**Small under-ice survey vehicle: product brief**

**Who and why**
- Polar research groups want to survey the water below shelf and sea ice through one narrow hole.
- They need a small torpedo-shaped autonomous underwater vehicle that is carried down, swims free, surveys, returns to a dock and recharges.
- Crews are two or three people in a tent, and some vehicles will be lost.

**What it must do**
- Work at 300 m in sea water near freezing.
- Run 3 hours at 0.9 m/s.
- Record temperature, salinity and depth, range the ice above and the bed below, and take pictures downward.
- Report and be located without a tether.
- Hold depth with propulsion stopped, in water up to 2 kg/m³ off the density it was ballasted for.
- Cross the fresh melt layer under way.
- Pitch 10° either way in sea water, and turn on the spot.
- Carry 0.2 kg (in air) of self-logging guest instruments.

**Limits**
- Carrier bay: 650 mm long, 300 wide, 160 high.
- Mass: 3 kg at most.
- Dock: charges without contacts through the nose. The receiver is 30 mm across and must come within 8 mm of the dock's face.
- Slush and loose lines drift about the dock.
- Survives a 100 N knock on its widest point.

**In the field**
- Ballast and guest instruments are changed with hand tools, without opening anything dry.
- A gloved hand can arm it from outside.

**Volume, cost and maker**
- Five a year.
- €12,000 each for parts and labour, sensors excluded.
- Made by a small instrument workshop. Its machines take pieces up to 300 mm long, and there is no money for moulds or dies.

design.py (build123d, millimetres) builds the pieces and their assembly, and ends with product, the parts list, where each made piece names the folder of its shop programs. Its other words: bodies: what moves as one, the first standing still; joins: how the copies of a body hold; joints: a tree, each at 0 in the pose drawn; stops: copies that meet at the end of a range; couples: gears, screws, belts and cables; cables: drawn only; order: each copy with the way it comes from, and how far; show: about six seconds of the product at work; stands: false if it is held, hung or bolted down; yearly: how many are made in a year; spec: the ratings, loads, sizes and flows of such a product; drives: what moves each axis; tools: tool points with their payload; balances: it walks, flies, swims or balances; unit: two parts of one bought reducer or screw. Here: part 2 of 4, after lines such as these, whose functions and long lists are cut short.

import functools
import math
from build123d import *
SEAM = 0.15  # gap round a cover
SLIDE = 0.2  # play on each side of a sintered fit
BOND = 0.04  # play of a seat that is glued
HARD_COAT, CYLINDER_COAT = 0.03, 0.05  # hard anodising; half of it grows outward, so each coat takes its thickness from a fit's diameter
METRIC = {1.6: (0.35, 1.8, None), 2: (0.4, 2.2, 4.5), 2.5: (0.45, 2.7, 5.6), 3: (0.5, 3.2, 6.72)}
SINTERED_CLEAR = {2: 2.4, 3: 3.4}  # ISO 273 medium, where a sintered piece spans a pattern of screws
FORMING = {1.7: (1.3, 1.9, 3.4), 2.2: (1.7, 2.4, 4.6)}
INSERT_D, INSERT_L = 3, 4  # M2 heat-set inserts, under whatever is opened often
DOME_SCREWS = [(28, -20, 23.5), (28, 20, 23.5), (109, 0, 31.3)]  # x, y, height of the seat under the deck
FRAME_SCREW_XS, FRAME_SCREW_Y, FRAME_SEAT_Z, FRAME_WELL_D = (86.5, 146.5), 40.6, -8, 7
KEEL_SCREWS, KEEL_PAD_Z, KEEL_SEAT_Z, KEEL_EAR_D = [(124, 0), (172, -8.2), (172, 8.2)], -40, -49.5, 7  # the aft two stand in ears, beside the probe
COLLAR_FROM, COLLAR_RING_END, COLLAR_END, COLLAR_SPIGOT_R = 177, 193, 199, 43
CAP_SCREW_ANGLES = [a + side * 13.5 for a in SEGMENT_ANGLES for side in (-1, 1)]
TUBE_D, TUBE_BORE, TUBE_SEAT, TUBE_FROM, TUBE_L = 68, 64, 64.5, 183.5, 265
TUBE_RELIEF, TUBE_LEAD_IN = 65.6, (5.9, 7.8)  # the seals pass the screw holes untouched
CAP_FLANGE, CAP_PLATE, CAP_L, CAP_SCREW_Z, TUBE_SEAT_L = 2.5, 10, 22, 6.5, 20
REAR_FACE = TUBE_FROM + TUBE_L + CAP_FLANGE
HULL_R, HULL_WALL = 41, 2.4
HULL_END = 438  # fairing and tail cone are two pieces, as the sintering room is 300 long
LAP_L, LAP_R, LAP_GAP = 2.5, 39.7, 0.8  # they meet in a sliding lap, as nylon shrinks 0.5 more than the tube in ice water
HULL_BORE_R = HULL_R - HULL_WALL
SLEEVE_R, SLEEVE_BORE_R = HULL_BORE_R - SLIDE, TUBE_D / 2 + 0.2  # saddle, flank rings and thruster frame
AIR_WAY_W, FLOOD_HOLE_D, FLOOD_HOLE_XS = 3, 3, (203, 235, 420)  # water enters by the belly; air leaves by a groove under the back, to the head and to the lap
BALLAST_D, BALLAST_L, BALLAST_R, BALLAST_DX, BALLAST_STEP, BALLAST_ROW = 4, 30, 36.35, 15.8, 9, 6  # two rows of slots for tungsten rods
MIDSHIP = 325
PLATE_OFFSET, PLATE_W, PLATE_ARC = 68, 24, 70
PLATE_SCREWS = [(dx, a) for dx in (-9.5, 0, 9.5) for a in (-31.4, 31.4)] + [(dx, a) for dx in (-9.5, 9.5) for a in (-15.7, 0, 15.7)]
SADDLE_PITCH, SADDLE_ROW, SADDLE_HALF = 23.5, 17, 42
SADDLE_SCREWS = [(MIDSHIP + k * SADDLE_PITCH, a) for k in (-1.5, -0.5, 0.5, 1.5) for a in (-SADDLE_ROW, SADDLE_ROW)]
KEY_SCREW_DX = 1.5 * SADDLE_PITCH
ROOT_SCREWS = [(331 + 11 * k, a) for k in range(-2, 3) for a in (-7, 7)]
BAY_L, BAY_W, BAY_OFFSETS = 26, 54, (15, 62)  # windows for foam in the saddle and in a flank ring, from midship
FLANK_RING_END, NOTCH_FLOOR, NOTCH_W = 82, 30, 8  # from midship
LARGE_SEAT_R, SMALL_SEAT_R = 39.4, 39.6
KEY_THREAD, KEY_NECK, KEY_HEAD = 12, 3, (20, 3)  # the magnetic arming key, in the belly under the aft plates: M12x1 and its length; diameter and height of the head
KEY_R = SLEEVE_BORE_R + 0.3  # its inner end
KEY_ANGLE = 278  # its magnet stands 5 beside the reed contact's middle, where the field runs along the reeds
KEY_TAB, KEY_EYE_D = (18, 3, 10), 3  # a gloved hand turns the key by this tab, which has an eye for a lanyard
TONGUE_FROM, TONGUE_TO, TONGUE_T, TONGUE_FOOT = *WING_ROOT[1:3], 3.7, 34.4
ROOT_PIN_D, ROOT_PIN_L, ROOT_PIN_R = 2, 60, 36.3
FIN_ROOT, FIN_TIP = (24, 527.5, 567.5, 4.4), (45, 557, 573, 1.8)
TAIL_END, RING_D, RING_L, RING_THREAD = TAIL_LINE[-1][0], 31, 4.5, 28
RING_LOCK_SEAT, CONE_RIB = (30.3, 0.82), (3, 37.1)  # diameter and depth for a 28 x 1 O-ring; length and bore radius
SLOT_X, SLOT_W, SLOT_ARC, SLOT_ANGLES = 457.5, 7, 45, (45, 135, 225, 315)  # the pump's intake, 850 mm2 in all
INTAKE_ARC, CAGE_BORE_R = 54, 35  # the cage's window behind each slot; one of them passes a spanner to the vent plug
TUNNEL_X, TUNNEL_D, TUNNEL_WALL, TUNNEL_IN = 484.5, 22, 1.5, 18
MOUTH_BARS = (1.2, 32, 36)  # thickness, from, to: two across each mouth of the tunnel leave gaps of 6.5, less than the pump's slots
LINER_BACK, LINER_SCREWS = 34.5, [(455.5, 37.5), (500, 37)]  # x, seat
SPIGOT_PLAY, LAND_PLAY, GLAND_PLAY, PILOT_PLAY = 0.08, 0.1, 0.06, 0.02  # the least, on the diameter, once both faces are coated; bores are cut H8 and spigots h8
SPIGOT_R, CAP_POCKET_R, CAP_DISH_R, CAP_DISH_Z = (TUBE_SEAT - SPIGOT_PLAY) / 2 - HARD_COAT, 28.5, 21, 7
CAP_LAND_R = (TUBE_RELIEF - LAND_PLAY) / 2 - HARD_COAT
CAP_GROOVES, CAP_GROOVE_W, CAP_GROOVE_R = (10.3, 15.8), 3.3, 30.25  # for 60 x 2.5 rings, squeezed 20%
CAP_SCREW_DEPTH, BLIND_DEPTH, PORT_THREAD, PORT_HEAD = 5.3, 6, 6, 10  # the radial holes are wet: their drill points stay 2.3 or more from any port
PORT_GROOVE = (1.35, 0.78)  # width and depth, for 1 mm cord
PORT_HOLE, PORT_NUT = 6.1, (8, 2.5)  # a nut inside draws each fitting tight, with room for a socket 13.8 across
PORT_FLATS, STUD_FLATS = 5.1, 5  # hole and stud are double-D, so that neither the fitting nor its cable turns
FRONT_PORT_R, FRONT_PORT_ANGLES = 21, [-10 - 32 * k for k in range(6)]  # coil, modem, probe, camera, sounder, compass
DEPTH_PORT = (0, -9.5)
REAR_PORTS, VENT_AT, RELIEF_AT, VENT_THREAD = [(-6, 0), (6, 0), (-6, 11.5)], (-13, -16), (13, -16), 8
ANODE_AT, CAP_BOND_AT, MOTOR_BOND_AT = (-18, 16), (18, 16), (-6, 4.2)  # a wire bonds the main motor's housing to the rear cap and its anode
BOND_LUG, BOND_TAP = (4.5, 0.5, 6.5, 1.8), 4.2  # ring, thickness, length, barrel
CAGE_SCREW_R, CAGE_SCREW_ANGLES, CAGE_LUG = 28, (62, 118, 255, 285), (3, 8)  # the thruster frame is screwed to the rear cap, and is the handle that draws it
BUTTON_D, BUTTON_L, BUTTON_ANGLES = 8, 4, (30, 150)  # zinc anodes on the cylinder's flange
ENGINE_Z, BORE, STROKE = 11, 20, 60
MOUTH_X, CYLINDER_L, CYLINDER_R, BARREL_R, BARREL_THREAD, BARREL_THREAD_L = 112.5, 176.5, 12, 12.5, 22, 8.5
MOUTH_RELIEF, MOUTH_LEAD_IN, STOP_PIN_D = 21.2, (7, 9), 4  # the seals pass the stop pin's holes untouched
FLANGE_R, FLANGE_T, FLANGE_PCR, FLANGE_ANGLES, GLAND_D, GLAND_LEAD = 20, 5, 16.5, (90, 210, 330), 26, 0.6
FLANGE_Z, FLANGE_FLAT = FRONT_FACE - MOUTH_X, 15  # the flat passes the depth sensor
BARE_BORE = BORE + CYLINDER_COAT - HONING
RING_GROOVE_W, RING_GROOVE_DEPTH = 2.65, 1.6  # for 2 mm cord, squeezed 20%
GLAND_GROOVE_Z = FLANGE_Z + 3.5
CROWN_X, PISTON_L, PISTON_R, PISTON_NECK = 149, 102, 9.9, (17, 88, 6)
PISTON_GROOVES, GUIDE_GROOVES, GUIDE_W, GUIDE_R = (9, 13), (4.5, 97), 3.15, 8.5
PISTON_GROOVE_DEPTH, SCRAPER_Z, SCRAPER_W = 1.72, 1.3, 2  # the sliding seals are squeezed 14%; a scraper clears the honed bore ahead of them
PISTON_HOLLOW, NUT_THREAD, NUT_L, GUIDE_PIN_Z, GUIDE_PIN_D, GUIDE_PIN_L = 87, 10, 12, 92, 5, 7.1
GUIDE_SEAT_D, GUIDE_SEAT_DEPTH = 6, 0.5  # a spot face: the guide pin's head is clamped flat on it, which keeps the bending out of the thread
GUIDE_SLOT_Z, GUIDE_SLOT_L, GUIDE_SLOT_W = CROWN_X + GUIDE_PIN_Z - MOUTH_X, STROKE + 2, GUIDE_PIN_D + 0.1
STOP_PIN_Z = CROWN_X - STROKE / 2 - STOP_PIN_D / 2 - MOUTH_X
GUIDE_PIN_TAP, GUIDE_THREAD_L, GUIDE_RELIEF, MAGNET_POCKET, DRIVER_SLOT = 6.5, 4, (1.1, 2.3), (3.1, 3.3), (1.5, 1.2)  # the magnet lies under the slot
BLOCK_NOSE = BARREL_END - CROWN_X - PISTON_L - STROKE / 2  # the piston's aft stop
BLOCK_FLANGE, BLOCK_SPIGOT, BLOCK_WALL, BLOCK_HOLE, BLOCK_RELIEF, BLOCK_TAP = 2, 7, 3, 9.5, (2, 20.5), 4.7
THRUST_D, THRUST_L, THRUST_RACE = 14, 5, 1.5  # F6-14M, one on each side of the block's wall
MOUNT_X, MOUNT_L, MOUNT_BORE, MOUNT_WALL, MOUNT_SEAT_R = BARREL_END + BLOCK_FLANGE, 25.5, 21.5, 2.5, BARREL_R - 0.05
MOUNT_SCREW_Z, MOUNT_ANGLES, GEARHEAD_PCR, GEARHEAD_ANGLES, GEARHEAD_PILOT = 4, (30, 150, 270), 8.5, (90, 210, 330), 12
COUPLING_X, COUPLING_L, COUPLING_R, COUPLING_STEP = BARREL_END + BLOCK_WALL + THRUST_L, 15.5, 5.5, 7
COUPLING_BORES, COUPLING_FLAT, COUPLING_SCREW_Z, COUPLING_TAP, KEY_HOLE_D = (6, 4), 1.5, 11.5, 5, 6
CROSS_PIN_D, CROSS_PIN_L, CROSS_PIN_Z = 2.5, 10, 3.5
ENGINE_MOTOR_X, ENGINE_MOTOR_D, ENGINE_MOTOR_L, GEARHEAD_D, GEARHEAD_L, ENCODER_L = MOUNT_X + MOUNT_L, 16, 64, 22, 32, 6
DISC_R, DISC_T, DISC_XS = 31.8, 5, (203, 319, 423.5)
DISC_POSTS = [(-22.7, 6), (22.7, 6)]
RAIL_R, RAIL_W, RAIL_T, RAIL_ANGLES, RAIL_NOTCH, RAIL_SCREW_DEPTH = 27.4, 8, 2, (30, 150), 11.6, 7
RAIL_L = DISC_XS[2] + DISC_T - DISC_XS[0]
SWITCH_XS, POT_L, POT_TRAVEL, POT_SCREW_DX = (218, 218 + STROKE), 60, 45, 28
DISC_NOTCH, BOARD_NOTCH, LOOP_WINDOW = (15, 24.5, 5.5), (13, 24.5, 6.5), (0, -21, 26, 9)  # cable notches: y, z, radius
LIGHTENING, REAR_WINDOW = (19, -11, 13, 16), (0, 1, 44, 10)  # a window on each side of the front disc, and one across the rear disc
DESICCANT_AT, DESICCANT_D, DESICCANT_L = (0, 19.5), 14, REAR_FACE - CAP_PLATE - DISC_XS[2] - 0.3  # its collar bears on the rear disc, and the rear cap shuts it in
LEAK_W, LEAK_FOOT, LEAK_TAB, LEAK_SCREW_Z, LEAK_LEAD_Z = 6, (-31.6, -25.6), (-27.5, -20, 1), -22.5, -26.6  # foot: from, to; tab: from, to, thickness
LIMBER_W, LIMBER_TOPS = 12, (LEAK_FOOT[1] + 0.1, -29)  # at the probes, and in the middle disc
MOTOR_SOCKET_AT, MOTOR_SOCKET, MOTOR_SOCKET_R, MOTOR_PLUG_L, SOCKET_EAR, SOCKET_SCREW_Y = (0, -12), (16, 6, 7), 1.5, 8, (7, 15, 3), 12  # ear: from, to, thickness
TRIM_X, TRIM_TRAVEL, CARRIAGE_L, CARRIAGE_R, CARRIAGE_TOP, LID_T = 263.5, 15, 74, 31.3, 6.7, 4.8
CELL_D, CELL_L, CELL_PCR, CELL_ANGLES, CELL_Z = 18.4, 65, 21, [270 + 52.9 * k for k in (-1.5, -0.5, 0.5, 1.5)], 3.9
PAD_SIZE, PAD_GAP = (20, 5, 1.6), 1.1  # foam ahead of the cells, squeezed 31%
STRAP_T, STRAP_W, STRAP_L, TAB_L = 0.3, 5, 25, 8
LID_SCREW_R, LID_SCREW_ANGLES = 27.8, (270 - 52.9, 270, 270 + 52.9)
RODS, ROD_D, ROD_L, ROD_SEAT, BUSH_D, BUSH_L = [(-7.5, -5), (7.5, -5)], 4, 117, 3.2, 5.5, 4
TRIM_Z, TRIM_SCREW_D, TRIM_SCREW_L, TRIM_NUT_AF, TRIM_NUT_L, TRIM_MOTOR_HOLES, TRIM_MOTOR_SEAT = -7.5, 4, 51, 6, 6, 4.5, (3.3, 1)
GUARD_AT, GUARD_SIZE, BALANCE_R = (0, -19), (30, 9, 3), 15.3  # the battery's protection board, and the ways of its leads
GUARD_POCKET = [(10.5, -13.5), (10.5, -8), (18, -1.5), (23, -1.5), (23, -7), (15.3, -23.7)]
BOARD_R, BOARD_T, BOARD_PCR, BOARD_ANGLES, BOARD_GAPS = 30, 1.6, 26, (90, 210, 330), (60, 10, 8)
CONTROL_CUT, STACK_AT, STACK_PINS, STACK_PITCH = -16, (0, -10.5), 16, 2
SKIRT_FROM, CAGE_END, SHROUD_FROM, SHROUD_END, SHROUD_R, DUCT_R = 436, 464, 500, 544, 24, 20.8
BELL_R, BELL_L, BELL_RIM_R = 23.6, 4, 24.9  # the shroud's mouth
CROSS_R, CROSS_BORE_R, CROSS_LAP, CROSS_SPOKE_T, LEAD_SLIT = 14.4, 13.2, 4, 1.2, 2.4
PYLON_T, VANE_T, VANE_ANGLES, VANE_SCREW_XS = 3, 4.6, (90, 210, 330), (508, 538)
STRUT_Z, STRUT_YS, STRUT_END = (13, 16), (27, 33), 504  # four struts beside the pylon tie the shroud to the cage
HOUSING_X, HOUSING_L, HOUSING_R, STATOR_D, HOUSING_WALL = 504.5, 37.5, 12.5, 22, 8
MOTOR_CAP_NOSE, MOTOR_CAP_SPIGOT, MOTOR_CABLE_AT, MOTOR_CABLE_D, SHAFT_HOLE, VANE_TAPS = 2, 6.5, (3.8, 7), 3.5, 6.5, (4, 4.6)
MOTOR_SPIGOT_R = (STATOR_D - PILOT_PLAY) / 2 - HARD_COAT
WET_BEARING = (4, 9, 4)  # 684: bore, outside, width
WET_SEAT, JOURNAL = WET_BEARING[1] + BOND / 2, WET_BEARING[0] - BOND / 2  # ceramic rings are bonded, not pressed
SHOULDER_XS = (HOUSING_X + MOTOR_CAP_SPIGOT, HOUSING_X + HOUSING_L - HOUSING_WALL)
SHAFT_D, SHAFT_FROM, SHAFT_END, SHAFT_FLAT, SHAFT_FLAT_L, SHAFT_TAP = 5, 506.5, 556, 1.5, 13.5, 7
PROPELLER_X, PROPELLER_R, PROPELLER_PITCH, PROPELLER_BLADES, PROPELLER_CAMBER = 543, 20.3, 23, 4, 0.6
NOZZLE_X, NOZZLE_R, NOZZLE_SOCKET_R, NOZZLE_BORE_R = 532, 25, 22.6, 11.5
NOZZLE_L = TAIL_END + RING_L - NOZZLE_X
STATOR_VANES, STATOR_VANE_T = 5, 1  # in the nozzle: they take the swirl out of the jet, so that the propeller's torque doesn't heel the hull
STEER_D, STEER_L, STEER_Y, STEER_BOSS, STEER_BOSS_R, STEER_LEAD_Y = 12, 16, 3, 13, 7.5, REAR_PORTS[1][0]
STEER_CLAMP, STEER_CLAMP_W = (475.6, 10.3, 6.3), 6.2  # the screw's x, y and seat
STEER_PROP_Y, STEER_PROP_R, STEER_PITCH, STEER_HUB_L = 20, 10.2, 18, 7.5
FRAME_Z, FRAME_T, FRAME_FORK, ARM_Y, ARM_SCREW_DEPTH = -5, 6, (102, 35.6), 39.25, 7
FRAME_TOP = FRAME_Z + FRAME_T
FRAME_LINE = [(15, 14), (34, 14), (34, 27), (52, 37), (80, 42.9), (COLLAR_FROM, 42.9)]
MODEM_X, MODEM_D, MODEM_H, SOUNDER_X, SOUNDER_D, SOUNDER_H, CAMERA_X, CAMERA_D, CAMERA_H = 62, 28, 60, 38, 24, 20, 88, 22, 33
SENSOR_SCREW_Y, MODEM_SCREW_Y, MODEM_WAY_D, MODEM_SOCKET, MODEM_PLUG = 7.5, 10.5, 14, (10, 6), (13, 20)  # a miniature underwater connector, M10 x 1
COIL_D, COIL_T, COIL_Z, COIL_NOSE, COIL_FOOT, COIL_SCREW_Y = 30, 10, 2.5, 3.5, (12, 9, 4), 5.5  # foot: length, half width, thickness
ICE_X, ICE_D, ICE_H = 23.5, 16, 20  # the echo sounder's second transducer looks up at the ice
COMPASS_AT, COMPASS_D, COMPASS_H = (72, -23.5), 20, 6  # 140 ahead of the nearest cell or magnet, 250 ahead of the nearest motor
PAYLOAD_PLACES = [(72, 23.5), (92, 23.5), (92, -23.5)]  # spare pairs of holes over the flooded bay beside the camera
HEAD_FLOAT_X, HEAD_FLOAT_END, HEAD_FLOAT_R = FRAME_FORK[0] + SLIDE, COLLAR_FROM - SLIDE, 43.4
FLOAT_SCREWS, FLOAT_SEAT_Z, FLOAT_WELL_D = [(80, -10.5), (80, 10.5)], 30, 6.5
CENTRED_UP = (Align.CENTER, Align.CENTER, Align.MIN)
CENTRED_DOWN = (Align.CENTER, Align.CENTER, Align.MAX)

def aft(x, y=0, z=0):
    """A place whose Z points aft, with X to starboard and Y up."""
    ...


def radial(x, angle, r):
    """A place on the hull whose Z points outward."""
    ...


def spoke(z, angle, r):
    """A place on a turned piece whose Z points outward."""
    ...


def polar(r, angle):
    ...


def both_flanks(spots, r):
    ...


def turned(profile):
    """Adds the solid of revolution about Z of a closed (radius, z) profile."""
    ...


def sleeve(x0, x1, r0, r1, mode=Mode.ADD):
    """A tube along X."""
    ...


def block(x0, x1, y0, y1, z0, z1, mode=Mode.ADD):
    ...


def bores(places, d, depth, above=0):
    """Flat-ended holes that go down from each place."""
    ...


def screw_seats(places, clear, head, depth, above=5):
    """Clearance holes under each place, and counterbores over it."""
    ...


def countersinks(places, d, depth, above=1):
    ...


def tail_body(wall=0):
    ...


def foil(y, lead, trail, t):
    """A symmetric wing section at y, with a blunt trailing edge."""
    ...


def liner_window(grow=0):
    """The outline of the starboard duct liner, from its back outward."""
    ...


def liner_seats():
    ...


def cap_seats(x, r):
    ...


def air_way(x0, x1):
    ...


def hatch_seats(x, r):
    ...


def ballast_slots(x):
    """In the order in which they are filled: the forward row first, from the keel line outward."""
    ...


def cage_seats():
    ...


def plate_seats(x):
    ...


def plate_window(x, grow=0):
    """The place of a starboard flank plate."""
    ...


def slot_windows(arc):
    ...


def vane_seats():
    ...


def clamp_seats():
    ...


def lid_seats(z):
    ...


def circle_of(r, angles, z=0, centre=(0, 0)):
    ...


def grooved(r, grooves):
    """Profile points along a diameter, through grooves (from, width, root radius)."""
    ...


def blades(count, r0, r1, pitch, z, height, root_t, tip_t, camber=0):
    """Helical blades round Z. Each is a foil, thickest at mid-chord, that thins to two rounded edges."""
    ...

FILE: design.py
def make_flank_plate():
    with BuildPart() as plate:
        sleeve(-PLATE_W, PLATE_W, SLEEVE_R, HULL_R)
        add(plate_window(0), mode=Mode.INTERSECT)
        screw_seats([radial(dx, a, SMALL_SEAT_R) for dx, a in PLATE_SCREWS], *FORMING[1.7][1:], 2)
    return plate.part


def make_tail_cone():
    with BuildPart() as fin:
        loft([foil(*FIN_ROOT), foil(*FIN_TIP)])
    with BuildPart() as rib:  # it seats on the thruster frame's cage, and the pylon keys it
        sleeve(CAGE_END, CAGE_END + CONE_RIB[0], CONE_RIB[1], HULL_BORE_R + 0.5)
        block(CAGE_END, TAIL_END, -PYLON_T / 2 - SLIDE, PYLON_T / 2 + SLIDE, -HULL_R, HULL_R, Mode.SUBTRACT)
    with BuildPart() as cone:
        add(tail_body())
        add([Rot(X=a) * fin.part for a in (0, 90, 180, 270)])
        add(tail_body(HULL_WALL), mode=Mode.SUBTRACT)
        sleeve(TAIL_END - 5, TAIL_END, 0, RING_THREAD / 2 + SLIDE, Mode.SUBTRACT)
        bores([aft(TAIL_END)], *RING_LOCK_SEAT)
        sleeve(HULL_END, HULL_END + LAP_L + LAP_GAP, 0, LAP_R + SEAM, Mode.SUBTRACT)
        add(rib.part)
        air_way(HULL_END, CAGE_END + 2 * CONE_RIB[0])
        add(slot_windows(SLOT_ARC), mode=Mode.SUBTRACT)
        add([Rot(X=side) * liner_window(SEAM) for side in (0, 180)], mode=Mode.SUBTRACT)
    return cone.part


def make_duct_liner():
    mouth = Pos(TUNNEL_X, HULL_R, 0) * Rot(X=-90)
    with BuildPart() as liner:
        add(tail_body())
        add(liner_window(), mode=Mode.INTERSECT)
        with Locations(mouth * Pos(0, 0, TUNNEL_IN - HULL_R)):
            Cylinder(TUNNEL_D / 2 + TUNNEL_WALL, LINER_BACK - TUNNEL_IN, align=CENTRED_UP)
        # a tongue shuts the cross tunnel's slit behind the motor's lead
        for r, y in ((CROSS_BORE_R - SLIDE, STEER_LEAD_Y + LEAD_SLIT / 2), (TUNNEL_D / 2 + 1, TUNNEL_IN)):
            block(TUNNEL_X - CROSS_R, TUNNEL_X - r, y, TUNNEL_IN + CROSS_LAP, SLIDE - LEAD_SLIT / 2, LEAD_SLIT / 2 - SLIDE)
        bores([mouth], TUNNEL_D, HULL_R)
        with Locations(mouth * Pos(0, 0, TUNNEL_IN - HULL_R)):
            Cone(TUNNEL_D / 2 + 0.7, TUNNEL_D / 2, 2, align=CENTRED_UP, mode=Mode.SUBTRACT)
        with Locations(mouth):
            Cone(TUNNEL_D / 2, TUNNEL_D / 2 + 1.5, 5, align=CENTRED_DOWN, mode=Mode.SUBTRACT)
        with Locations(Pos(TUNNEL_X - 7, LINER_BACK + 10.5, 0) * Rot(Z=-15) * Rot(Y=-90)):  # the scoop
            Cylinder(9, 22, align=CENTRED_UP, mode=Mode.SUBTRACT)
        bar, *span = MOUTH_BARS
        for side in (-1, 1):  # they keep loose lines from the propeller, and end in the tunnel's wall
            z = side * (TUNNEL_D + bar) / 6
            block(TUNNEL_X - TUNNEL_D / 2 - 0.2, TUNNEL_X + TUNNEL_D / 2 + 0.2, *span, z - bar / 2, z + bar / 2)
        screw_seats(liner_seats(), *FORMING[1.7][1:], 4)
    return liner.part


def make_tail_ring():
    """Screws on the nozzle's M28x1 and draws the cone against the thruster frame; an O-ring under it keeps it from shaking loose."""
    with BuildPart() as ring:
        turned([(RING_THREAD / 2, 0), (RING_D / 2, 0), (RING_D / 2, RING_L - 0.6), (RING_D / 2 - 0.6, RING_L), (RING_THREAD / 2, RING_L)])
    return ring.part


# ---- Under the fairing ----

def foam_bay(x):
    block(x - BAY_L / 2, x + BAY_L / 2, -BAY_W / 2, BAY_W / 2, 0, HULL_R, Mode.SUBTRACT)


def make_wing_saddle():
    with BuildPart() as saddle:
        sleeve(-SADDLE_HALF, SADDLE_HALF, SLEEVE_BORE_R, SLEEVE_R)
        chamfer(saddle.edges().filter_by(GeomType.CIRCLE), 0.6)
        for way in (-1, 1):
            block(way * NOTCH_FLOOR, way * SADDLE_HALF, -HULL_R, HULL_R, -NOTCH_W / 2 - SLIDE, NOTCH_W / 2 + SLIDE, Mode.SUBTRACT)
        block(TONGUE_FROM - MIDSHIP - SLIDE, TONGUE_TO - MIDSHIP + SLIDE, -HULL_R, HULL_R, -TONGUE_T / 2 - SLIDE, TONGUE_T / 2 + SLIDE, Mode.SUBTRACT)
        bores([aft(NOTCH_FLOOR, side * ROOT_PIN_R) for side in (-1, 1)], ROOT_PIN_D + 0.3, 2 * NOTCH_FLOOR)
        bores([Pos(-MIDSHIP, 0, 0) * p for p in both_flanks(SADDLE_SCREWS, LARGE_SEAT_R)], FORMING[2.2][0], 6)
        bores([Pos(-MIDSHIP, 0, 0) * p for p in both_flanks(ROOT_SCREWS, SMALL_SEAT_R)], FORMING[1.7][0], 6)
        with Locations(*ballast_slots(0)):
            Box(BALLAST_L + 2 * SLIDE, BALLAST_D + 2 * SEAM, 6, mode=Mode.SUBTRACT)
        bores(hatch_seats(0, HULL_R), INSERT_D, 8)
        for x in (0.8 - NOTCH_FLOOR, NOTCH_FLOOR - 0.8):  # air rises from empty slots round the tube, to the groove under the back
            sleeve(x - AIR_WAY_W / 2, x + AIR_WAY_W / 2, 0, SLEEVE_BORE_R + 1.3, Mode.SUBTRACT)
            block(x - AIR_WAY_W / 2, x + AIR_WAY_W / 2, -AIR_WAY_W / 2, AIR_WAY_W / 2, 0, HULL_R, Mode.SUBTRACT)
        for x in (-BAY_OFFSETS[0], BAY_OFFSETS[0]):
            foam_bay(x)
    return saddle.part


def make_flank_ring():
    """The aft one as built. Its tongues key it to the saddle and shut the root pins in."""
    with BuildPart() as ring:
        sleeve(NOTCH_FLOOR + SLIDE, SADDLE_HALF, SLEEVE_BORE_R, SLEEVE_R)
        block(0, SADDLE_HALF, -HULL_R, HULL_R, -NOTCH_W / 2, NOTCH_W / 2, Mode.INTERSECT)
        sleeve(SADDLE_HALF, FLANK_RING_END, SLEEVE_BORE_R, SLEEVE_R)
        chamfer(ring.faces().sort_by(Axis.X)[-1].edges(), 0.6)
        bores(both_flanks([(KEY_SCREW_DX, 0)], LARGE_SEAT_R), FORMING[2.2][0], 6)
        bores(plate_seats(PLATE_OFFSET), FORMING[1.7][0], 6)
        screw_seats([radial(PLATE_OFFSET, KEY_ANGLE, KEY_R + KEY_NECK)], KEY_THREAD, KEY_HEAD[0] + 2 * SLIDE, 8)  # the arming key's thread and flat seat
        foam_bay(BAY_OFFSETS[1])
    return ring.part


def make_arming_key():
    """Z = 0 is its inner end. It screws into the flank ring; an O-ring under its head keeps it from shaking loose."""
    length, thickness, height = KEY_TAB
    width, depth = PORT_GROOVE
    r, head_r, top = KEY_THREAD / 2, KEY_HEAD[0] / 2, KEY_NECK + KEY_HEAD[1]
    with BuildPart() as key:
        turned([(0, 0), (r - 0.5, 0), (r, 0.5), (r, KEY_NECK + depth), (r + width, KEY_NECK + depth), (r + width, KEY_NECK), (head_r, KEY_NECK), (head_r, top), (0, top)])
        bores([Pos(0, 0, 3.3)], 6.3, 3.3)  # the magnet is potted in
        with BuildSketch(Plane.XZ):
            with Locations((0, top + height / 2 - 1)):
                RectangleRounded(length, height + 2, 2)
            with Locations((0, top + height / 2 + 0.5)):
                Circle(KEY_EYE_D / 2, mode=Mode.SUBTRACT)
        extrude(amount=thickness / 2, both=True)
    return key.part


# ---- Pressure hull ----

def tube_mouth():
    """Relief, lead-in and seal seat, from the tube's end inward."""
    return [(TUBE_RELIEF / 2 + 0.3, 0), (TUBE_RELIEF / 2, 0.8), (TUBE_RELIEF / 2, TUBE_LEAD_IN[0]), (TUBE_SEAT / 2, TUBE_LEAD_IN[1]), (TUBE_SEAT / 2, TUBE_SEAT_L), (TUBE_BORE / 2, TUBE_SEAT_L + 1)]


def tube_holes():
    inset = CAP_SCREW_Z - CAP_FLANGE
    return [spoke(z, a, TUBE_D / 2) for z in (inset, TUBE_L - inset) for a in CAP_SCREW_ANGLES]


def make_pressure_tube():
    with BuildPart() as tube:
        turned([(TUBE_D / 2, 0), (TUBE_D / 2, TUBE_L), *[(r, TUBE_L - z) for r, z in tube_mouth()], *tube_mouth()[::-1]])
        bores(tube_holes(), METRIC[3][1], 3, 1)
    return tube.part


def cap_profile(dished):
    grooves = grooved(SPIGOT_R, [(z, CAP_GROOVE_W, CAP_GROOVE_R) for z in CAP_GROOVES])
    taper = [(r, CAP_FLANGE + z - 0.2) for r, z in zip((CAP_LAND_R, SPIGOT_R), TUBE_LEAD_IN)]
    floor = [(CAP_DISH_R, CAP_PLATE), (CAP_DISH_R, CAP_DISH_Z), (0, CAP_DISH_Z)] if dished else [(0, CAP_PLATE)]
    return [(0, 0), (TUBE_D / 2 - 0.5, 0), (TUBE_D / 2, 0.5), (TUBE_D / 2, CAP_FLANGE), (CAP_LAND_R, CAP_FLANGE), *taper, *grooves,
            (SPIGOT_R, CAP_L - 1.5), (SPIGOT_R - 0.5, CAP_L), (CAP_POCKET_R, CAP_L), (CAP_POCKET_R, CAP_PLATE), *floor]


def cap_holes():
    return [spoke(CAP_SCREW_Z, a, CAP_LAND_R) for a in CAP_SCREW_ANGLES]


def cap_blank(dished):
    turned(cap_profile(dished))
    bores(cap_holes(), 3, CAP_SCREW_DEPTH, 0.2)


def front_ports():
    return [polar(FRONT_PORT_R, a) for a in FRONT_PORT_ANGLES] + [DEPTH_PORT]


def port_holes(ports, depth):
    with BuildSketch() as double_d:
        with Locations(*ports):
            Circle(PORT_HOLE / 2)
            with GridLocations(PORT_FLATS + 1, 0, 2, 1):
                Rectangle(1, PORT_HOLE, mode=Mode.SUBTRACT)
    extrude(double_d.sketch, depth, mode=Mode.SUBTRACT)


def make_front_cap():
    with BuildPart() as cap:
        cap_blank(dished=False)
        bores([Pos(0, ENGINE_Z, CAP_PLATE)], GLAND_D, CAP_PLATE)
        with Locations((0, ENGINE_Z, 0)):
            Cone(GLAND_D / 2 + GLAND_LEAD, GLAND_D / 2, GLAND_LEAD / math.tan(math.radians(30)), align=CENTRED_UP, mode=Mode.SUBTRACT)
        port_holes(front_ports(), CAP_PLATE)
        bores(circle_of(FLANGE_PCR, FLANGE_ANGLES, BLIND_DEPTH, (0, ENGINE_Z)), 3, BLIND_DEPTH)
        bores([Pos(*at, CAP_PLATE) for at in DISC_POSTS], 3, BLIND_DEPTH)
    return cap.part


def make_rear_cap():
    with BuildPart() as cap:
        cap_blank(dished=True)
        port_holes(REAR_PORTS, CAP_DISH_Z)
        bores([Pos(*at, CAP_PLATE) for at in (VENT_AT, RELIEF_AT)], VENT_THREAD, CAP_PLATE)
        bores(circle_of(CAGE_SCREW_R, CAGE_SCREW_ANGLES, BLIND_DEPTH), 3, BLIND_DEPTH)
        bores([Pos(*ANODE_AT, BLIND_DEPTH)], 3, BLIND_DEPTH)
        bores([Pos(*CAP_BOND_AT, BOND_TAP)], 2, BOND_TAP)
    return cap.part


# ---- Buoyancy engine ----

def stop_pin_hole():
    return spoke(STOP_PIN_Z, 90, CYLINDER_R)


def make_cylinder():
    """Drawn bare; coated and honed, its bore is 20 H8."""
    gland = (GLAND_D - GLAND_PLAY - HARD_COAT - CYLINDER_COAT) / 2
    with BuildPart() as cylinder:
        turned([(MOUTH_RELIEF / 2 + 0.3, 0), (CYLINDER_R, 0), (CYLINDER_R, FLANGE_Z - FLANGE_T), (FLANGE_R, FLANGE_Z - FLANGE_T), (FLANGE_R, FLANGE_Z), (gland, FLANGE_Z),
                *grooved(gland, [(GLAND_GROOVE_Z, RING_GROOVE_W, GLAND_D / 2 - RING_GROOVE_DEPTH)]), (gland, FLANGE_Z + CAP_PLATE - 1),
                (BARREL_R, FLANGE_Z + CAP_PLATE), (BARREL_R, CYLINDER_L - 0.4), (BARREL_R - 0.4, CYLINDER_L), (BARREL_THREAD / 2, CYLINDER_L),
                (BARREL_THREAD / 2, CYLINDER_L - BARREL_THREAD_L), (BARE_BORE / 2, CYLINDER_L - BARREL_THREAD_L), (BARE_BORE / 2, MOUTH_LEAD_IN[1]),
                (MOUTH_RELIEF / 2, MOUTH_LEAD_IN[0]), (MOUTH_RELIEF / 2, 0.5)])
        block(-FLANGE_R, FLANGE_R, -FLANGE_R, -FLANGE_FLAT, FLANGE_Z - FLANGE_T, FLANGE_Z, Mode.SUBTRACT)
        bores([stop_pin_hole()], STOP_PIN_D + 0.1, 2 * CYLINDER_R + 0.5, 0.5)
        bores(circle_of(FLANGE_PCR, FLANGE_ANGLES, FLANGE_Z), METRIC[3][1], FLANGE_T)
        bores(circle_of(FLANGE_PCR, BUTTON_ANGLES, FLANGE_Z), 3, FLANGE_T)
        with BuildSketch(Plane.YZ):
            with Locations((0, GUIDE_SLOT_Z)):
                SlotCenterToCenter(GUIDE_SLOT_L, GUIDE_SLOT_W, rotation=90)
        extrude(amount=-BARREL_R - 1, mode=Mode.SUBTRACT)
    return cylinder.part


def guide_pin_hole():
    return spoke(GUIDE_PIN_Z, 180, PISTON_R)


def make_piston():
    neck_from, neck_to, neck_r = PISTON_NECK
    guides = [(z, GUIDE_W, GUIDE_R) for z in GUIDE_GROOVES]
    seals = [(z, RING_GROOVE_W, BORE / 2 - PISTON_GROOVE_DEPTH) for z in PISTON_GROOVES]
    hollow = NUT_THREAD / 2 - 0.5
    with BuildPart() as piston:
        turned([(0, 0), (PISTON_R - 0.5, 0), (PISTON_R, 0.5), *grooved(PISTON_R, [(SCRAPER_Z, SCRAPER_W, GUIDE_R), guides[0], *seals, (neck_from, neck_to - neck_from, neck_r), guides[1]]),
                (PISTON_R, PISTON_L - 0.5), (PISTON_R - 0.5, PISTON_L), (NUT_THREAD / 2, PISTON_L), (NUT_THREAD / 2, PISTON_L - NUT_L - 0.5),
                (hollow, PISTON_L - NUT_L - 0.5), (hollow, PISTON_L - PISTON_HOLLOW), (0, PISTON_L - PISTON_HOLLOW)])
        bores([guide_pin_hole()], GUIDE_SEAT_D, GUIDE_SEAT_DEPTH, 0.2)
        bores([guide_pin_hole()], 3, GUIDE_PIN_TAP, 0.2)
    return piston.part


def make_guide_pin():
    """Keeps the piston from turning, and carries the Hall sensors' magnet; it never meets the slot's ends."""
    relief, root = GUIDE_RELIEF[0], GUIDE_RELIEF[1] / 2
    with BuildPart() as pin:
        turned([(0, -GUIDE_THREAD_L), (1.2, -GUIDE_THREAD_L), (1.5, 0.3 - GUIDE_THREAD_L), (1.5, -relief), (root, -relief), (root, 0), (GUIDE_PIN_D / 2, 0),
                (GUIDE_PIN_D / 2, GUIDE_PIN_L), (0, GUIDE_PIN_L)])
        bores([Pos(0, 0, GUIDE_PIN_L)], *MAGNET_POCKET)
        block(-3, 3, -DRIVER_SLOT[0] / 2, DRIVER_SLOT[0] / 2, GUIDE_PIN_L - DRIVER_SLOT[1], GUIDE_PIN_L, Mode.SUBTRACT)
    return pin.part


def mount_holes(r, z=MOUNT_SCREW_Z):
    return [spoke(z, a, r) for a in MOUNT_ANGLES]


def make_bearing_block():
    """Z = 0 is the forward thrust bearing's seat, level with the barrel's end."""
    thread, top, relief, root = BARREL_THREAD / 2, BLOCK_FLANGE + BLOCK_SPIGOT, BLOCK_RELIEF[0], BLOCK_RELIEF[1] / 2
    seat, spigot = (THRUST_D + BOND) / 2, (MOUNT_BORE - PILOT_PLAY) / 2 - HARD_COAT
    with BuildPart() as housing:
        turned([(seat + 0.3, -BLOCK_NOSE), (thread - 0.7, -BLOCK_NOSE), (thread, 0.7 - BLOCK_NOSE), (thread, -relief), (root, -relief), (root, 0),
                (BARREL_R, 0), (BARREL_R, BLOCK_FLANGE), (spigot, BLOCK_FLANGE), (spigot, top - 0.3), (spigot - 0.3, top),
                (seat + 0.3, top), (seat, top - 0.3), (seat, BLOCK_WALL), (BLOCK_HOLE / 2, BLOCK_WALL), (BLOCK_HOLE / 2, 0), (seat, 0), (seat, 0.3 - BLOCK_NOSE)])
        bores(mount_holes(MOUNT_BORE / 2, BLOCK_FLANGE + MOUNT_SCREW_Z), 2, BLOCK_TAP)
    return housing.part


def key_hole():
    """Where a key reaches the coupling's set screw."""
    return spoke(COUPLING_X + COUPLING_SCREW_Z - MOUNT_X, 90, BARREL_R)


def make_motor_mount():
    with BuildPart() as mount:
        turned([(MOUNT_BORE / 2, 0), (BARREL_R, 0), (BARREL_R, MOUNT_L), (GEARHEAD_PILOT / 2, MOUNT_L), (GEARHEAD_PILOT / 2, MOUNT_L - MOUNT_WALL),
                (MOUNT_BORE / 2, MOUNT_L - MOUNT_WALL)])
        countersinks(mount_holes(MOUNT_SEAT_R), 2, 3)
        bores(circle_of(GEARHEAD_PCR, GEARHEAD_ANGLES, MOUNT_L), METRIC[2][1], MOUNT_WALL)
        bores([key_hole()], KEY_HOLE_D, 5)
    return mount.part


def cross_pin_hole():
    return spoke(CROSS_PIN_Z, 90, COUPLING_R)


def set_screw_hole():
    return spoke(COUPLING_SCREW_Z, 90, COUPLING_R)


def make_coupling():
    """Pinned to the lead screw, it bears on the aft thrust bearing. The D bore takes the gearhead's torque; the set screw only takes up its play."""
    screw = COUPLING_BORES[0] / 2
    with BuildPart() as coupling:
        turned([(screw + 0.3, 0), (COUPLING_R, 0), (COUPLING_R, COUPLING_L), (0, COUPLING_L), (0, COUPLING_STEP), (screw, COUPLING_STEP), (screw, 0.3)])
        d_bore(COUPLING_BORES[1], COUPLING_FLAT, COUPLING_L)
        bores([cross_pin_hole()], CROSS_PIN_D - 0.01, 2 * COUPLING_R + 0.2, 0.2)
        bores([set_screw_hole()], 3, COUPLING_TAP, 0.2)
    return coupling.part

# ---- Chassis and trim mass ----

def disc_outline(cut_outs=None):
    """A chassis disc with its rail notches; every corner is rounded for the cutter."""
    with BuildSketch() as outline:
        Circle(DISC_R)
        with Locations(*[Rot(Z=a) * Pos(RAIL_R + 5, 0) for a in RAIL_ANGLES]):
            RectangleRounded(10, RAIL_NOTCH, 1.6, mode=Mode.SUBTRACT)
        if cut_outs:
            add(cut_outs, mode=Mode.SUBTRACT)
    return outline.sketch


def cable_notches(y, z, r):
    with BuildSketch() as notches:
        for side in (-1, 1):
            SlotCenterPoint((side * y * 1.2, z * 1.2), (side * y, z), 2 * r)
    return notches.sketch


def window(y, z, width, height, corner=4):
    with BuildSketch() as opening:
        with Locations((y, z)):
            RectangleRounded(width, height, corner)
    return opening.sketch


def limber(top):
    """A notch through which water runs along the tube's floor."""
    return window(0, top - 5, LIMBER_W, 10, 1.6)


def lightening():
    y, *rest = LIGHTENING
    return window(y, *rest) + window(-y, *rest)


def front_disc_outline():
    with BuildSketch() as horseshoe:
        with Locations((0, ENGINE_Z)):
            Circle(BARREL_R + 0.05)
        with Locations((0, ENGINE_Z + 20)):
            RectangleRounded(39, 27, 4)
    return disc_outline(horseshoe.sketch + lightening() + limber(LIMBER_TOPS[0]))


def middle_disc_outline():
    return disc_outline(cable_notches(*DISC_NOTCH) + window(*LOOP_WINDOW) + limber(LIMBER_TOPS[1]) + Pos(0, ENGINE_Z) * Sketch([Face(Wire.make_circle(GEARHEAD_D / 2 + 0.1))]))


def rear_disc_outline():
    socket = window(*MOTOR_SOCKET_AT, *[size + 2 * SLIDE for size in MOTOR_SOCKET[:2]], MOTOR_SOCKET_R + SLIDE)
    return disc_outline(cable_notches(*DISC_NOTCH) + window(*REAR_WINDOW) + socket + limber(LIMBER_TOPS[0]) + Pos(*DESICCANT_AT) * Sketch([Face(Wire.make_circle((DESICCANT_D + 0.2) / 2))]))


def rail_holes():
    return [spoke(DISC_T / 2, a, RAIL_R) for a in RAIL_ANGLES]


def leak_seat(lift=0):
    return Pos(0, LEAK_SCREW_Z, DISC_T + lift)


def socket_seats():
    return circle_of(SOCKET_SCREW_Y, (0, 180), DISC_T, MOTOR_SOCKET_AT)


def make_front_disc():
    with BuildPart() as disc:
        extrude(front_disc_outline(), DISC_T)
        bores([Pos(*at, DISC_T) for at in DISC_POSTS], METRIC[3][1], DISC_T)
        bores([Pos(*at, DISC_T) for at in RODS], ROD_D, ROD_SEAT)
        bores([leak_seat()], 2, DISC_T)
        bores(rail_holes(), 2, RAIL_SCREW_DEPTH)
    return disc.part


def make_middle_disc():
    with BuildPart() as disc:
        extrude(middle_disc_outline(), DISC_T)
        bores([Pos(*at, ROD_SEAT) for at in RODS], ROD_D, ROD_SEAT)
        bores([Pos(0, TRIM_Z, DISC_T)], TRIM_SCREW_D + 0.2, DISC_T)
        bores(circle_of(TRIM_MOTOR_HOLES, (90, 270), DISC_T, (0, TRIM_Z)), METRIC[1.6][1], DISC_T)
        bores(circle_of(TRIM_MOTOR_HOLES, (90, 270), TRIM_MOTOR_SEAT[1], (0, TRIM_Z)), *TRIM_MOTOR_SEAT)
        countersinks([p * Rot(Y=180) for p in circle_of(BOARD_PCR, BOARD_ANGLES)], 3, DISC_T)
        bores(rail_holes(), 2, RAIL_SCREW_DEPTH)
    return disc.part


def make_rear_disc():
    with BuildPart() as disc:
        extrude(rear_disc_outline(), DISC_T)
        bores([leak_seat()], 2, DISC_T)
        countersinks(socket_seats(), 2, DISC_T)
        bores(rail_holes(), 2, RAIL_SCREW_DEPTH)
    return disc.part


def rail_screw_xs():
    """Along a rail: discs, limit switches, potentiometer."""
    return [x + DISC_T / 2 for x in DISC_XS], list(SWITCH_XS), [TRIM_X - POT_SCREW_DX, TRIM_X + POT_SCREW_DX]


def rail_seats():
    return [Pos(x - DISC_XS[0], 0, RAIL_T) for xs in rail_screw_xs() for x in xs]


def make_rail():
    with BuildPart() as rail:
        block(0, RAIL_L, -RAIL_W / 2, RAIL_W / 2, 0, RAIL_T)
        countersinks(rail_seats(), 2, RAIL_T)
    return rail.part


def carriage_outline():
    with BuildSketch() as outline:
        Circle(CARRIAGE_R)
        with Locations((0, CARRIAGE_TOP)):
            Rectangle(80, 40, align=(Align.CENTER, Align.MIN), mode=Mode.SUBTRACT)
        with Locations((0, ENGINE_Z)):
            Circle(BARREL_R + 0.7, mode=Mode.SUBTRACT)
        with Locations(*RODS):
            Circle(ROD_D / 2 + 0.3, mode=Mode.SUBTRACT)
        with Locations((0, TRIM_Z)):
            Circle(TRIM_SCREW_D / 2 + 0.4, mode=Mode.SUBTRACT)
    return outline.sketch


def strap_places():
    """Between each two neighbouring cells."""
    return [Rot(Z=a + 90) * Pos(0, -CELL_PCR * math.cos(math.radians(CELL_ANGLES[1] - CELL_ANGLES[0]) / 2)) for a in LID_SCREW_ANGLES]


def make_carriage():
    length = CARRIAGE_L - LID_T
    with BuildPart() as carriage:
        extrude(carriage_outline(), length)
        with BuildSketch(Plane.XY.offset(CELL_Z - STRAP_T - PAD_GAP)):
            with Locations(*circle_of(CELL_PCR, CELL_ANGLES)):
                Circle(CELL_D / 2 + 0.25)
            with Locations(*strap_places()):
                Rectangle(STRAP_L, STRAP_W + 0.6)
            with Locations(*circle_of(BALANCE_R, LID_SCREW_ANGLES[::2])):
                Circle(1.3)
        extrude(amount=length, mode=Mode.SUBTRACT)
        with BuildSketch(Plane.XY.offset(length)):
            with Locations((0, TRIM_Z)):
                RegularPolygon(TRIM_NUT_AF / 2 + 0.15, 6, major_radius=False)
        extrude(amount=-TRIM_NUT_L, mode=Mode.SUBTRACT)
        bores([Pos(*at, BUSH_L) for at in RODS], BUSH_D + 0.3, BUSH_L)
        bores(lid_seats(length), FORMING[2.2][0], 9)
        for way in (-1, 1):  # the fork that takes the potentiometer's lever
            block(13.8, 18, CARRIAGE_TOP - 1, 11, CARRIAGE_L / 2 + way * (2 + SLIDE), CARRIAGE_L / 2 + way * 5)
    return carriage.part


def make_carriage_lid():
    with BuildPart() as lid:
        extrude(carriage_outline(), LID_T)
        bores([Pos(*at, LID_T) for at in RODS], BUSH_D + 0.3, BUSH_L)
        screw_seats(lid_seats(LID_T - 2), *FORMING[2.2][1:], LID_T)
        with BuildSketch(Plane.XY.offset(LID_T)):
            Polygon(*[(-y, z) for y, z in GUARD_POCKET], *GUARD_POCKET[::-1], align=None)
        extrude(amount=-GUARD_SIZE[2], mode=Mode.SUBTRACT)
        bores([*circle_of(CELL_PCR, CELL_ANGLES[::3], LID_T), *circle_of(BALANCE_R, LID_SCREW_ANGLES[::2], LID_T), Pos(*GUARD_AT, LID_T)], 3, LID_T)
    return lid.part


def make_cell_strap(length=STRAP_L):
    """Pure nickel strip, spot-welded to the cells."""
    with BuildPart() as strap:
        with BuildSketch():
            RectangleRounded(length, STRAP_W, 1)
        extrude(amount=STRAP_T)
    return strap.part


def make_cell_tab():
    return make_cell_strap(TAB_L)


def board_outline(cut=None):
    with BuildSketch() as outline:
        Circle(BOARD_R)
        with Locations(*[Rot(Z=a) * Pos(RAIL_R + 4.6, 0) for a in RAIL_ANGLES]):
            Rectangle(10, 30, mode=Mode.SUBTRACT)
        if cut:  # the power board's leads pass over and under the control board
            add(cable_notches(*BOARD_NOTCH), mode=Mode.SUBTRACT)
            with Locations((0, cut)):
                Rectangle(60, 20, align=(Align.CENTER, Align.MAX), mode=Mode.SUBTRACT)
    return outline.sketch


def bare_board(cut=None):
    with BuildPart() as board:
        extrude(board_outline(cut), BOARD_T)
        bores(circle_of(BOARD_PCR, BOARD_ANGLES, BOARD_T), METRIC[3][1], BOARD_T)
    return board.part


def make_control_board():
    return bare_board(CONTROL_CUT)


def make_power_board():
    return bare_board()


def make_thruster_board():
    return bare_board()


# ---- Thrusters ----

def cross_tunnel_room():
    """The steering flow's way round the motors' boss, from one liner to the other."""
    clamp_x, clamp_y, clamp_z = STEER_CLAMP
    socket, end, half = TUNNEL_D / 2 + TUNNEL_WALL + SLIDE, TUNNEL_IN + CROSS_LAP, STEER_CLAMP_W / 2
    wall = [(CROSS_BORE_R, TUNNEL_IN - 2), (socket, TUNNEL_IN), (socket, end - 0.6), (socket + 0.6, end), (0, end)]
    with BuildPart() as ears:  # the clamps' upper jaws stand free of the wall
        for y in (-clamp_y, clamp_y):
            block(clamp_x - half, TUNNEL_X - STEER_D / 2 + 2, y - half, y + half, 0, clamp_z + 0.5)
        with Locations((TUNNEL_X, 0, 0)):
            Cylinder(CROSS_BORE_R - 0.6, 2 * end, rotation=(90, 0, 0), mode=Mode.INTERSECT)
    with BuildPart() as room:
        with BuildSketch(Plane.XY.shift_origin((TUNNEL_X, 0, 0))):
            Polygon(*wall, *[(r, -y) for r, y in wall[::-1]], align=None)
        revolve(axis=Axis((TUNNEL_X, 0, 0), (0, 1, 0)))
        with Locations((TUNNEL_X, 0, 0)):
            Cylinder(STEER_BOSS_R, 2 * STEER_BOSS, rotation=(90, 0, 0), mode=Mode.SUBTRACT)
        block(TUNNEL_X, SHROUD_FROM, -STEER_BOSS / 2, STEER_BOSS / 2, -CROSS_SPOKE_T / 2, CROSS_SPOKE_T / 2, Mode.SUBTRACT)
        add(ears.part, mode=Mode.SUBTRACT)
        for y in (-clamp_y, clamp_y):  # the lower jaws carry the boss, and the screws' heads shut their own holes
            block(TUNNEL_X - CROSS_R, clamp_x + half, y - half, y + half, -CROSS_R, 0, Mode.SUBTRACT)
    return room.part


def make_thruster_frame():
    pylon = [(CAGE_END - 3, 37.5), (474, 37.5), (STRUT_END, 33), (STRUT_END, DUCT_R + 0.2), (SHROUD_FROM - 1, DUCT_R + 0.2)]
    inner, outer = STRUT_YS
    strut = [(CAGE_END - 3, inner), (SHROUD_FROM - 7, inner), (SHROUD_FROM - 1, 16.5), (STRUT_END, 16.5), (STRUT_END, outer), (CAGE_END - 3, outer)]
    with BuildPart() as frame:
        sleeve(SKIRT_FROM, REAR_FACE, TUBE_D / 2 + SLIDE, SLEEVE_R)
        chamfer(frame.faces().sort_by(Axis.X)[0].edges(), 0.6)
        sleeve(REAR_FACE, SLOT_X - SLOT_W / 2, 31, SLEEVE_R)
        sleeve(SLOT_X - SLOT_W / 2, CAGE_END, CAGE_BORE_R, SLEEVE_R)
        add(slot_windows(INTAKE_ARC), mode=Mode.SUBTRACT)
        for side in (-1, 1):  # seats of the duct liners
            block(REAR_FACE, CAGE_END, side * 29, side * 35.5, -9, 9)
            block(LINER_SCREWS[1][0] - 2.5, LINER_SCREWS[1][0] + 3.5, side * (SHROUD_R - 2), side * LINER_BACK, -3.5, 3.5)
            block(CAGE_END - 3, CAGE_END, side * inner, side * 34.5, -STRUT_Z[1], STRUT_Z[1])
        with BuildSketch(Plane.XY.offset(STRUT_Z[0]), Plane.XY.offset(-STRUT_Z[1])):
            Polygon(*strut, align=None)
            mirror(about=Plane.XZ)
        extrude(amount=STRUT_Z[1] - STRUT_Z[0], dir=(0, 0, 1))
        with BuildSketch(Plane.YZ.offset(REAR_FACE)):
            for a in CAGE_SCREW_ANGLES:
                SlotCenterPoint(polar(CAGE_SCREW_R + 2.5, a), polar(CAGE_SCREW_R + 0.5, a), CAGE_LUG[1])
        extrude(amount=CAGE_LUG[0])
        bores(cage_seats(), SINTERED_CLEAR[3], CAGE_LUG[0])
        add([Rot(X=side) * liner_window(0.3) for side in (0, 180)], mode=Mode.SUBTRACT)
        with BuildSketch(Plane.XZ):
            Polygon(*pylon, *[(x, -z) for x, z in pylon[::-1]], (CAGE_END - 3, -33), (472, -14), (472, 14), (CAGE_END - 3, 33), align=None)
            with Locations((TUNNEL_X - 1, 22), (TUNNEL_X - 1, -22)):
                Circle(5.5, mode=Mode.SUBTRACT)
        extrude(amount=PYLON_T / 2, both=True)
        with Locations((TUNNEL_X, 0, 0)):
            Cylinder(CROSS_R, 2 * (TUNNEL_IN + CROSS_LAP), rotation=(90, 0, 0))
        add(cross_tunnel_room(), mode=Mode.SUBTRACT)
        for side in (-1, 1):  # a slit clamp for each steering motor; its lead is laid in through the slit, which goes on through the tunnel's wall
            bores([radial(TUNNEL_X, 90 - side * 90, STEER_BOSS)], STEER_D + 0.05, STEER_BOSS - STEER_Y, 1)
            block(TUNNEL_X - STEER_BOSS_R - 1, TUNNEL_X, side * STEER_Y, side * STEER_BOSS, -LEAD_SLIT / 2, LEAD_SLIT / 2, Mode.SUBTRACT)
            block(TUNNEL_X - CROSS_R - 1, TUNNEL_X, side * (STEER_LEAD_Y - LEAD_SLIT / 2), side * (TUNNEL_IN + CROSS_LAP), -LEAD_SLIT / 2, LEAD_SLIT / 2, Mode.SUBTRACT)
        screw_seats(clamp_seats(), *FORMING[2.2][1:], STEER_CLAMP[2], 8)
        bores(clamp_seats(), FORMING[2.2][0], 2 * STEER_CLAMP[2] + 0.6)
        sleeve(SHROUD_FROM, NOZZLE_X, DUCT_R, SHROUD_R)
        sleeve(SHROUD_FROM, SHROUD_FROM + BELL_L, DUCT_R, BELL_RIM_R)
        with Locations(aft(SHROUD_FROM)):
            Cone(BELL_R, DUCT_R, BELL_L, align=CENTRED_UP, mode=Mode.SUBTRACT)
        sleeve(NOZZLE_X, SHROUD_END, DUCT_R, NOZZLE_SOCKET_R - SLIDE)
        with BuildSketch(*[Plane(radial(HOUSING_X + HOUSING_L / 2 - 0.5, a, HOUSING_R + 0.05)) for a in VANE_ANGLES]):
            SlotOverall(HOUSING_L + 1, VANE_T)
        extrude(amount=DUCT_R + 0.5 - HOUSING_R)
        countersinks(vane_seats(), 2, 13)
        countersinks(cap_seats(REAR_FACE - CAP_SCREW_Z, SLEEVE_R - 0.2), 3, 5)
        bores([Rot(X=side) * p for side in (0, 180) for p in liner_seats()], FORMING[1.7][0], 9)
    return frame.part


def vane_holes(row, r):
    return [spoke(VANE_SCREW_XS[row] - HOUSING_X, a, r) for a in VANE_ANGLES]


def make_motor_housing():
    floor = HOUSING_L - HOUSING_WALL
    with BuildPart() as housing:
        turned([(STATOR_D / 2 + 0.3, 0), (HOUSING_R, 0), (HOUSING_R, HOUSING_L), (SHAFT_HOLE / 2, HOUSING_L), (SHAFT_HOLE / 2, floor + WET_BEARING[2]), (WET_SEAT / 2, floor + WET_BEARING[2]),
                (WET_SEAT / 2, floor + 0.3), (WET_SEAT / 2 + 0.3, floor), (STATOR_D / 2, floor), (STATOR_D / 2, 0.3)])
        bores(vane_holes(0, HOUSING_R), METRIC[2][1], 2)
        bores(vane_holes(1, HOUSING_R), 2, VANE_TAPS[1])
    return housing.part


def motor_bond_seat():
    return Pos(*MOTOR_BOND_AT, -MOTOR_CAP_NOSE) * Rot(Y=180)


def make_motor_cap():
    spigot, seat = MOTOR_SPIGOT_R, MOTOR_CAP_SPIGOT - WET_BEARING[2]
    with BuildPart() as cap:
        turned([(SHAFT_HOLE / 2, -MOTOR_CAP_NOSE), (HOUSING_R - 1.2, -MOTOR_CAP_NOSE), (HOUSING_R, 1.2 - MOTOR_CAP_NOSE), (HOUSING_R, 0), (spigot, 0), (spigot, MOTOR_CAP_SPIGOT - 0.4),
                (spigot - 0.4, MOTOR_CAP_SPIGOT), (WET_SEAT / 2 + 0.3, MOTOR_CAP_SPIGOT), (WET_SEAT / 2, MOTOR_CAP_SPIGOT - 0.3), (WET_SEAT / 2, seat), (SHAFT_HOLE / 2, seat)])
        bores([Pos(*MOTOR_CABLE_AT, MOTOR_CAP_SPIGOT)], MOTOR_CABLE_D, MOTOR_CAP_SPIGOT + MOTOR_CAP_NOSE)
        bores(vane_holes(0, spigot), 2, VANE_TAPS[0])
        bores([motor_bond_seat()], 2, BOND_TAP)
    return cap.part


def make_propeller_shaft():
    journal, length = JOURNAL / 2, SHAFT_END - SHAFT_FROM
    front, rear = (x - SHAFT_FROM for x in SHOULDER_XS)
    with BuildPart() as shaft:
        turned([(0, 0), (journal - 0.3, 0), (journal, 0.3), (journal, front), (SHAFT_D / 2, front), (SHAFT_D / 2, rear), (journal, rear),
                (journal, length - 0.2), (journal - 0.2, length), (0, length)])
        block(-3, 3, SHAFT_FLAT, 3, length - SHAFT_FLAT_L, length, Mode.SUBTRACT)
        bores([Pos(0, 0, length)], 2, SHAFT_TAP)
    return shaft.part


def d_bore(d, flat, depth):
    with BuildSketch() as section:
        Circle(d / 2)
        with Locations((0, flat)):
            Rectangle(d, d, align=(Align.CENTER, Align.MIN), mode=Mode.SUBTRACT)
    extrude(section.sketch, depth, mode=Mode.SUBTRACT)


def make_propeller():
    length = SHAFT_END - PROPELLER_X
    with BuildPart() as propeller:
        with BuildSketch(Plane.XZ):
            with BuildLine():
                Spline((HOUSING_R, 0), (10.6, 11), (3.8, 24), tangents=((0, 1), (-0.7, 1)))
                Polyline((3.8, 24), (0, 24), (0, 0), (HOUSING_R, 0))
            make_face()
        revolve(axis=Axis.Z)
        add(blades(PROPELLER_BLADES, 8, PROPELLER_R, PROPELLER_PITCH, 3.5, 4, 1, 1, PROPELLER_CAMBER))
        d_bore(WET_BEARING[0] + 0.25, SHAFT_FLAT + 0.12, length)
        screw_seats([Pos(0, 0, length + 2)], METRIC[2][1], 4.2, 2, 12)
    return propeller.part


def make_steering_propeller():
    with BuildPart() as propeller:
        Cylinder(3, STEER_HUB_L, align=CENTRED_UP)
        fillet(propeller.edges().sort_by(Axis.Z)[-1], 0.8)
        add(blades(3, 2.8, STEER_PROP_R, STEER_PITCH, 1.2, 4.5, 1.8, 0.9))
        d_bore(2.25, 0.8, STEER_HUB_L)
    return propeller.part


def nozzle_lines():
    """Outside and inside, from the front, as (radius, z)."""
    thread, socket = RING_THREAD / 2, SHROUD_END - NOZZLE_X
    return ([(NOZZLE_R, 0), (NOZZLE_R, 22), (thread + 0.5, 43), (thread, 43), (thread, NOZZLE_L - 0.6), (thread - 0.6, NOZZLE_L)],
            [(NOZZLE_SOCKET_R + 0.4, 0), (NOZZLE_SOCKET_R, 0.4), (NOZZLE_SOCKET_R, socket), (DUCT_R, socket), (DUCT_R, 23), (NOZZLE_BORE_R, 42), (NOZZLE_BORE_R, NOZZLE_L)])


def nozzle_holes():
    return [spoke(VANE_SCREW_XS[1] - NOZZLE_X, a, NOZZLE_R) for a in VANE_ANGLES]


def make_nozzle():
    outside, inside = nozzle_lines()
    with BuildPart() as nozzle:
        turned(outside + inside[::-1])
        with BuildSketch(*[Plane.XZ.rotated((0, 0, 90 + 360 * k / STATOR_VANES)) for k in range(STATOR_VANES)]):  # each follows the propeller's hub, 1.5 off
            Polygon((DUCT_R + 1, 23.5), (12, 23.5), (9.4, 29), (5, 36.5), (0, 36.5), (0, 40), (13.6, 40), align=None)
        extrude(amount=STATOR_VANE_T / 2, both=True)
        with Locations((0, 0, 36.5)):
            Cone(2.5, 1, 5, align=CENTRED_UP)
        countersinks([p * Pos(0, 0, -0.15) for p in nozzle_holes()], 2, 3)
    return nozzle.part


# ---- Sensor frame and floats ----

def frame_outline():
    fork_x, fork_y = FRAME_FORK
    half = FRAME_LINE + [(COLLAR_FROM, fork_y), (fork_x, fork_y)]
    with BuildSketch() as outline:
        Polygon(*[(x, -y) for x, y in half], *half[::-1], align=None)
        fillet([v for v in outline.vertices() if (v.X, abs(v.Y)) == FRAME_LINE[1]], 3.5)
        with Locations((fork_x, fork_y - 3.5), (fork_x, 3.5 - fork_y)):  # relieved, so that the head float bears on the fork
            Circle(3.5, mode=Mode.SUBTRACT)
    return outline.sketch


def sensor_seats(x, y=0, spread=SENSOR_SCREW_Y):
    return [Pos(x, y + side * spread, 0) for side in (-1, 1)]


def hanging_seats():
    """Of the sensors under the frame."""
    return sensor_seats(SOUNDER_X) + sensor_seats(CAMERA_X) + sensor_seats(*COMPASS_AT)


def payload_seats():
    return [seat for at in PAYLOAD_PLACES for seat in sensor_seats(*at)]


def modem_seats():
    return sensor_seats(MODEM_X, spread=MODEM_SCREW_Y)


def coil_seats():
    """These screws pass the coil's foot and the frame, into the ice transducer."""
    return sensor_seats(ICE_X, spread=COIL_SCREW_Y)


def frame_holes():
    return [Pos(x, side * FRAME_SCREW_Y, FRAME_T) for x in FRAME_SCREW_XS for side in (-1, 1)]


def frame_end_holes():
    return [aft(COLLAR_FROM, side * ARM_Y, FRAME_T / 2) for side in (-1, 1)]


def make_sensor_frame():
    with BuildPart() as frame:
        extrude(frame_outline(), FRAME_T)
        countersinks([Pos(0, 0, FRAME_T) * p for p in hanging_seats() + payload_seats()], 3, FRAME_T)
        bores(modem_seats(), METRIC[3][1], 0, FRAME_T)
        bores(coil_seats(), METRIC[2.5][1], 0, FRAME_T)
        bores([Pos(MODEM_X, 0, FRAME_T)], MODEM_WAY_D, FRAME_T)
        bores([Pos(*at, FRAME_T) for at in FLOAT_SCREWS], 3, FRAME_T)
        bores(frame_holes(), 2, FRAME_T)
        bores(frame_end_holes(), 2.5, ARM_SCREW_DEPTH)
    return frame.part


def head_float_outline():
    """Its flats pass the frame's arms and the shell's bosses."""
    with BuildSketch() as outline:
        Circle(HEAD_FLOAT_R)
        with Locations((0, FRAME_TOP)):
            Rectangle(2 * (FRAME_FORK[1] - 0.3), FRAME_TOP - KEEL_PAD_Z - SLIDE, align=(Align.CENTER, Align.MAX), mode=Mode.INTERSECT)
        with Locations((0, ENGINE_Z)):
            Circle(CYLINDER_R + 0.1, mode=Mode.SUBTRACT)
    return outline.sketch


def driver_way(x, z):
    """Through a float that begins at x, downward from that height."""
    return spoke(DOME_SCREWS[2][0] - x, 90, z)
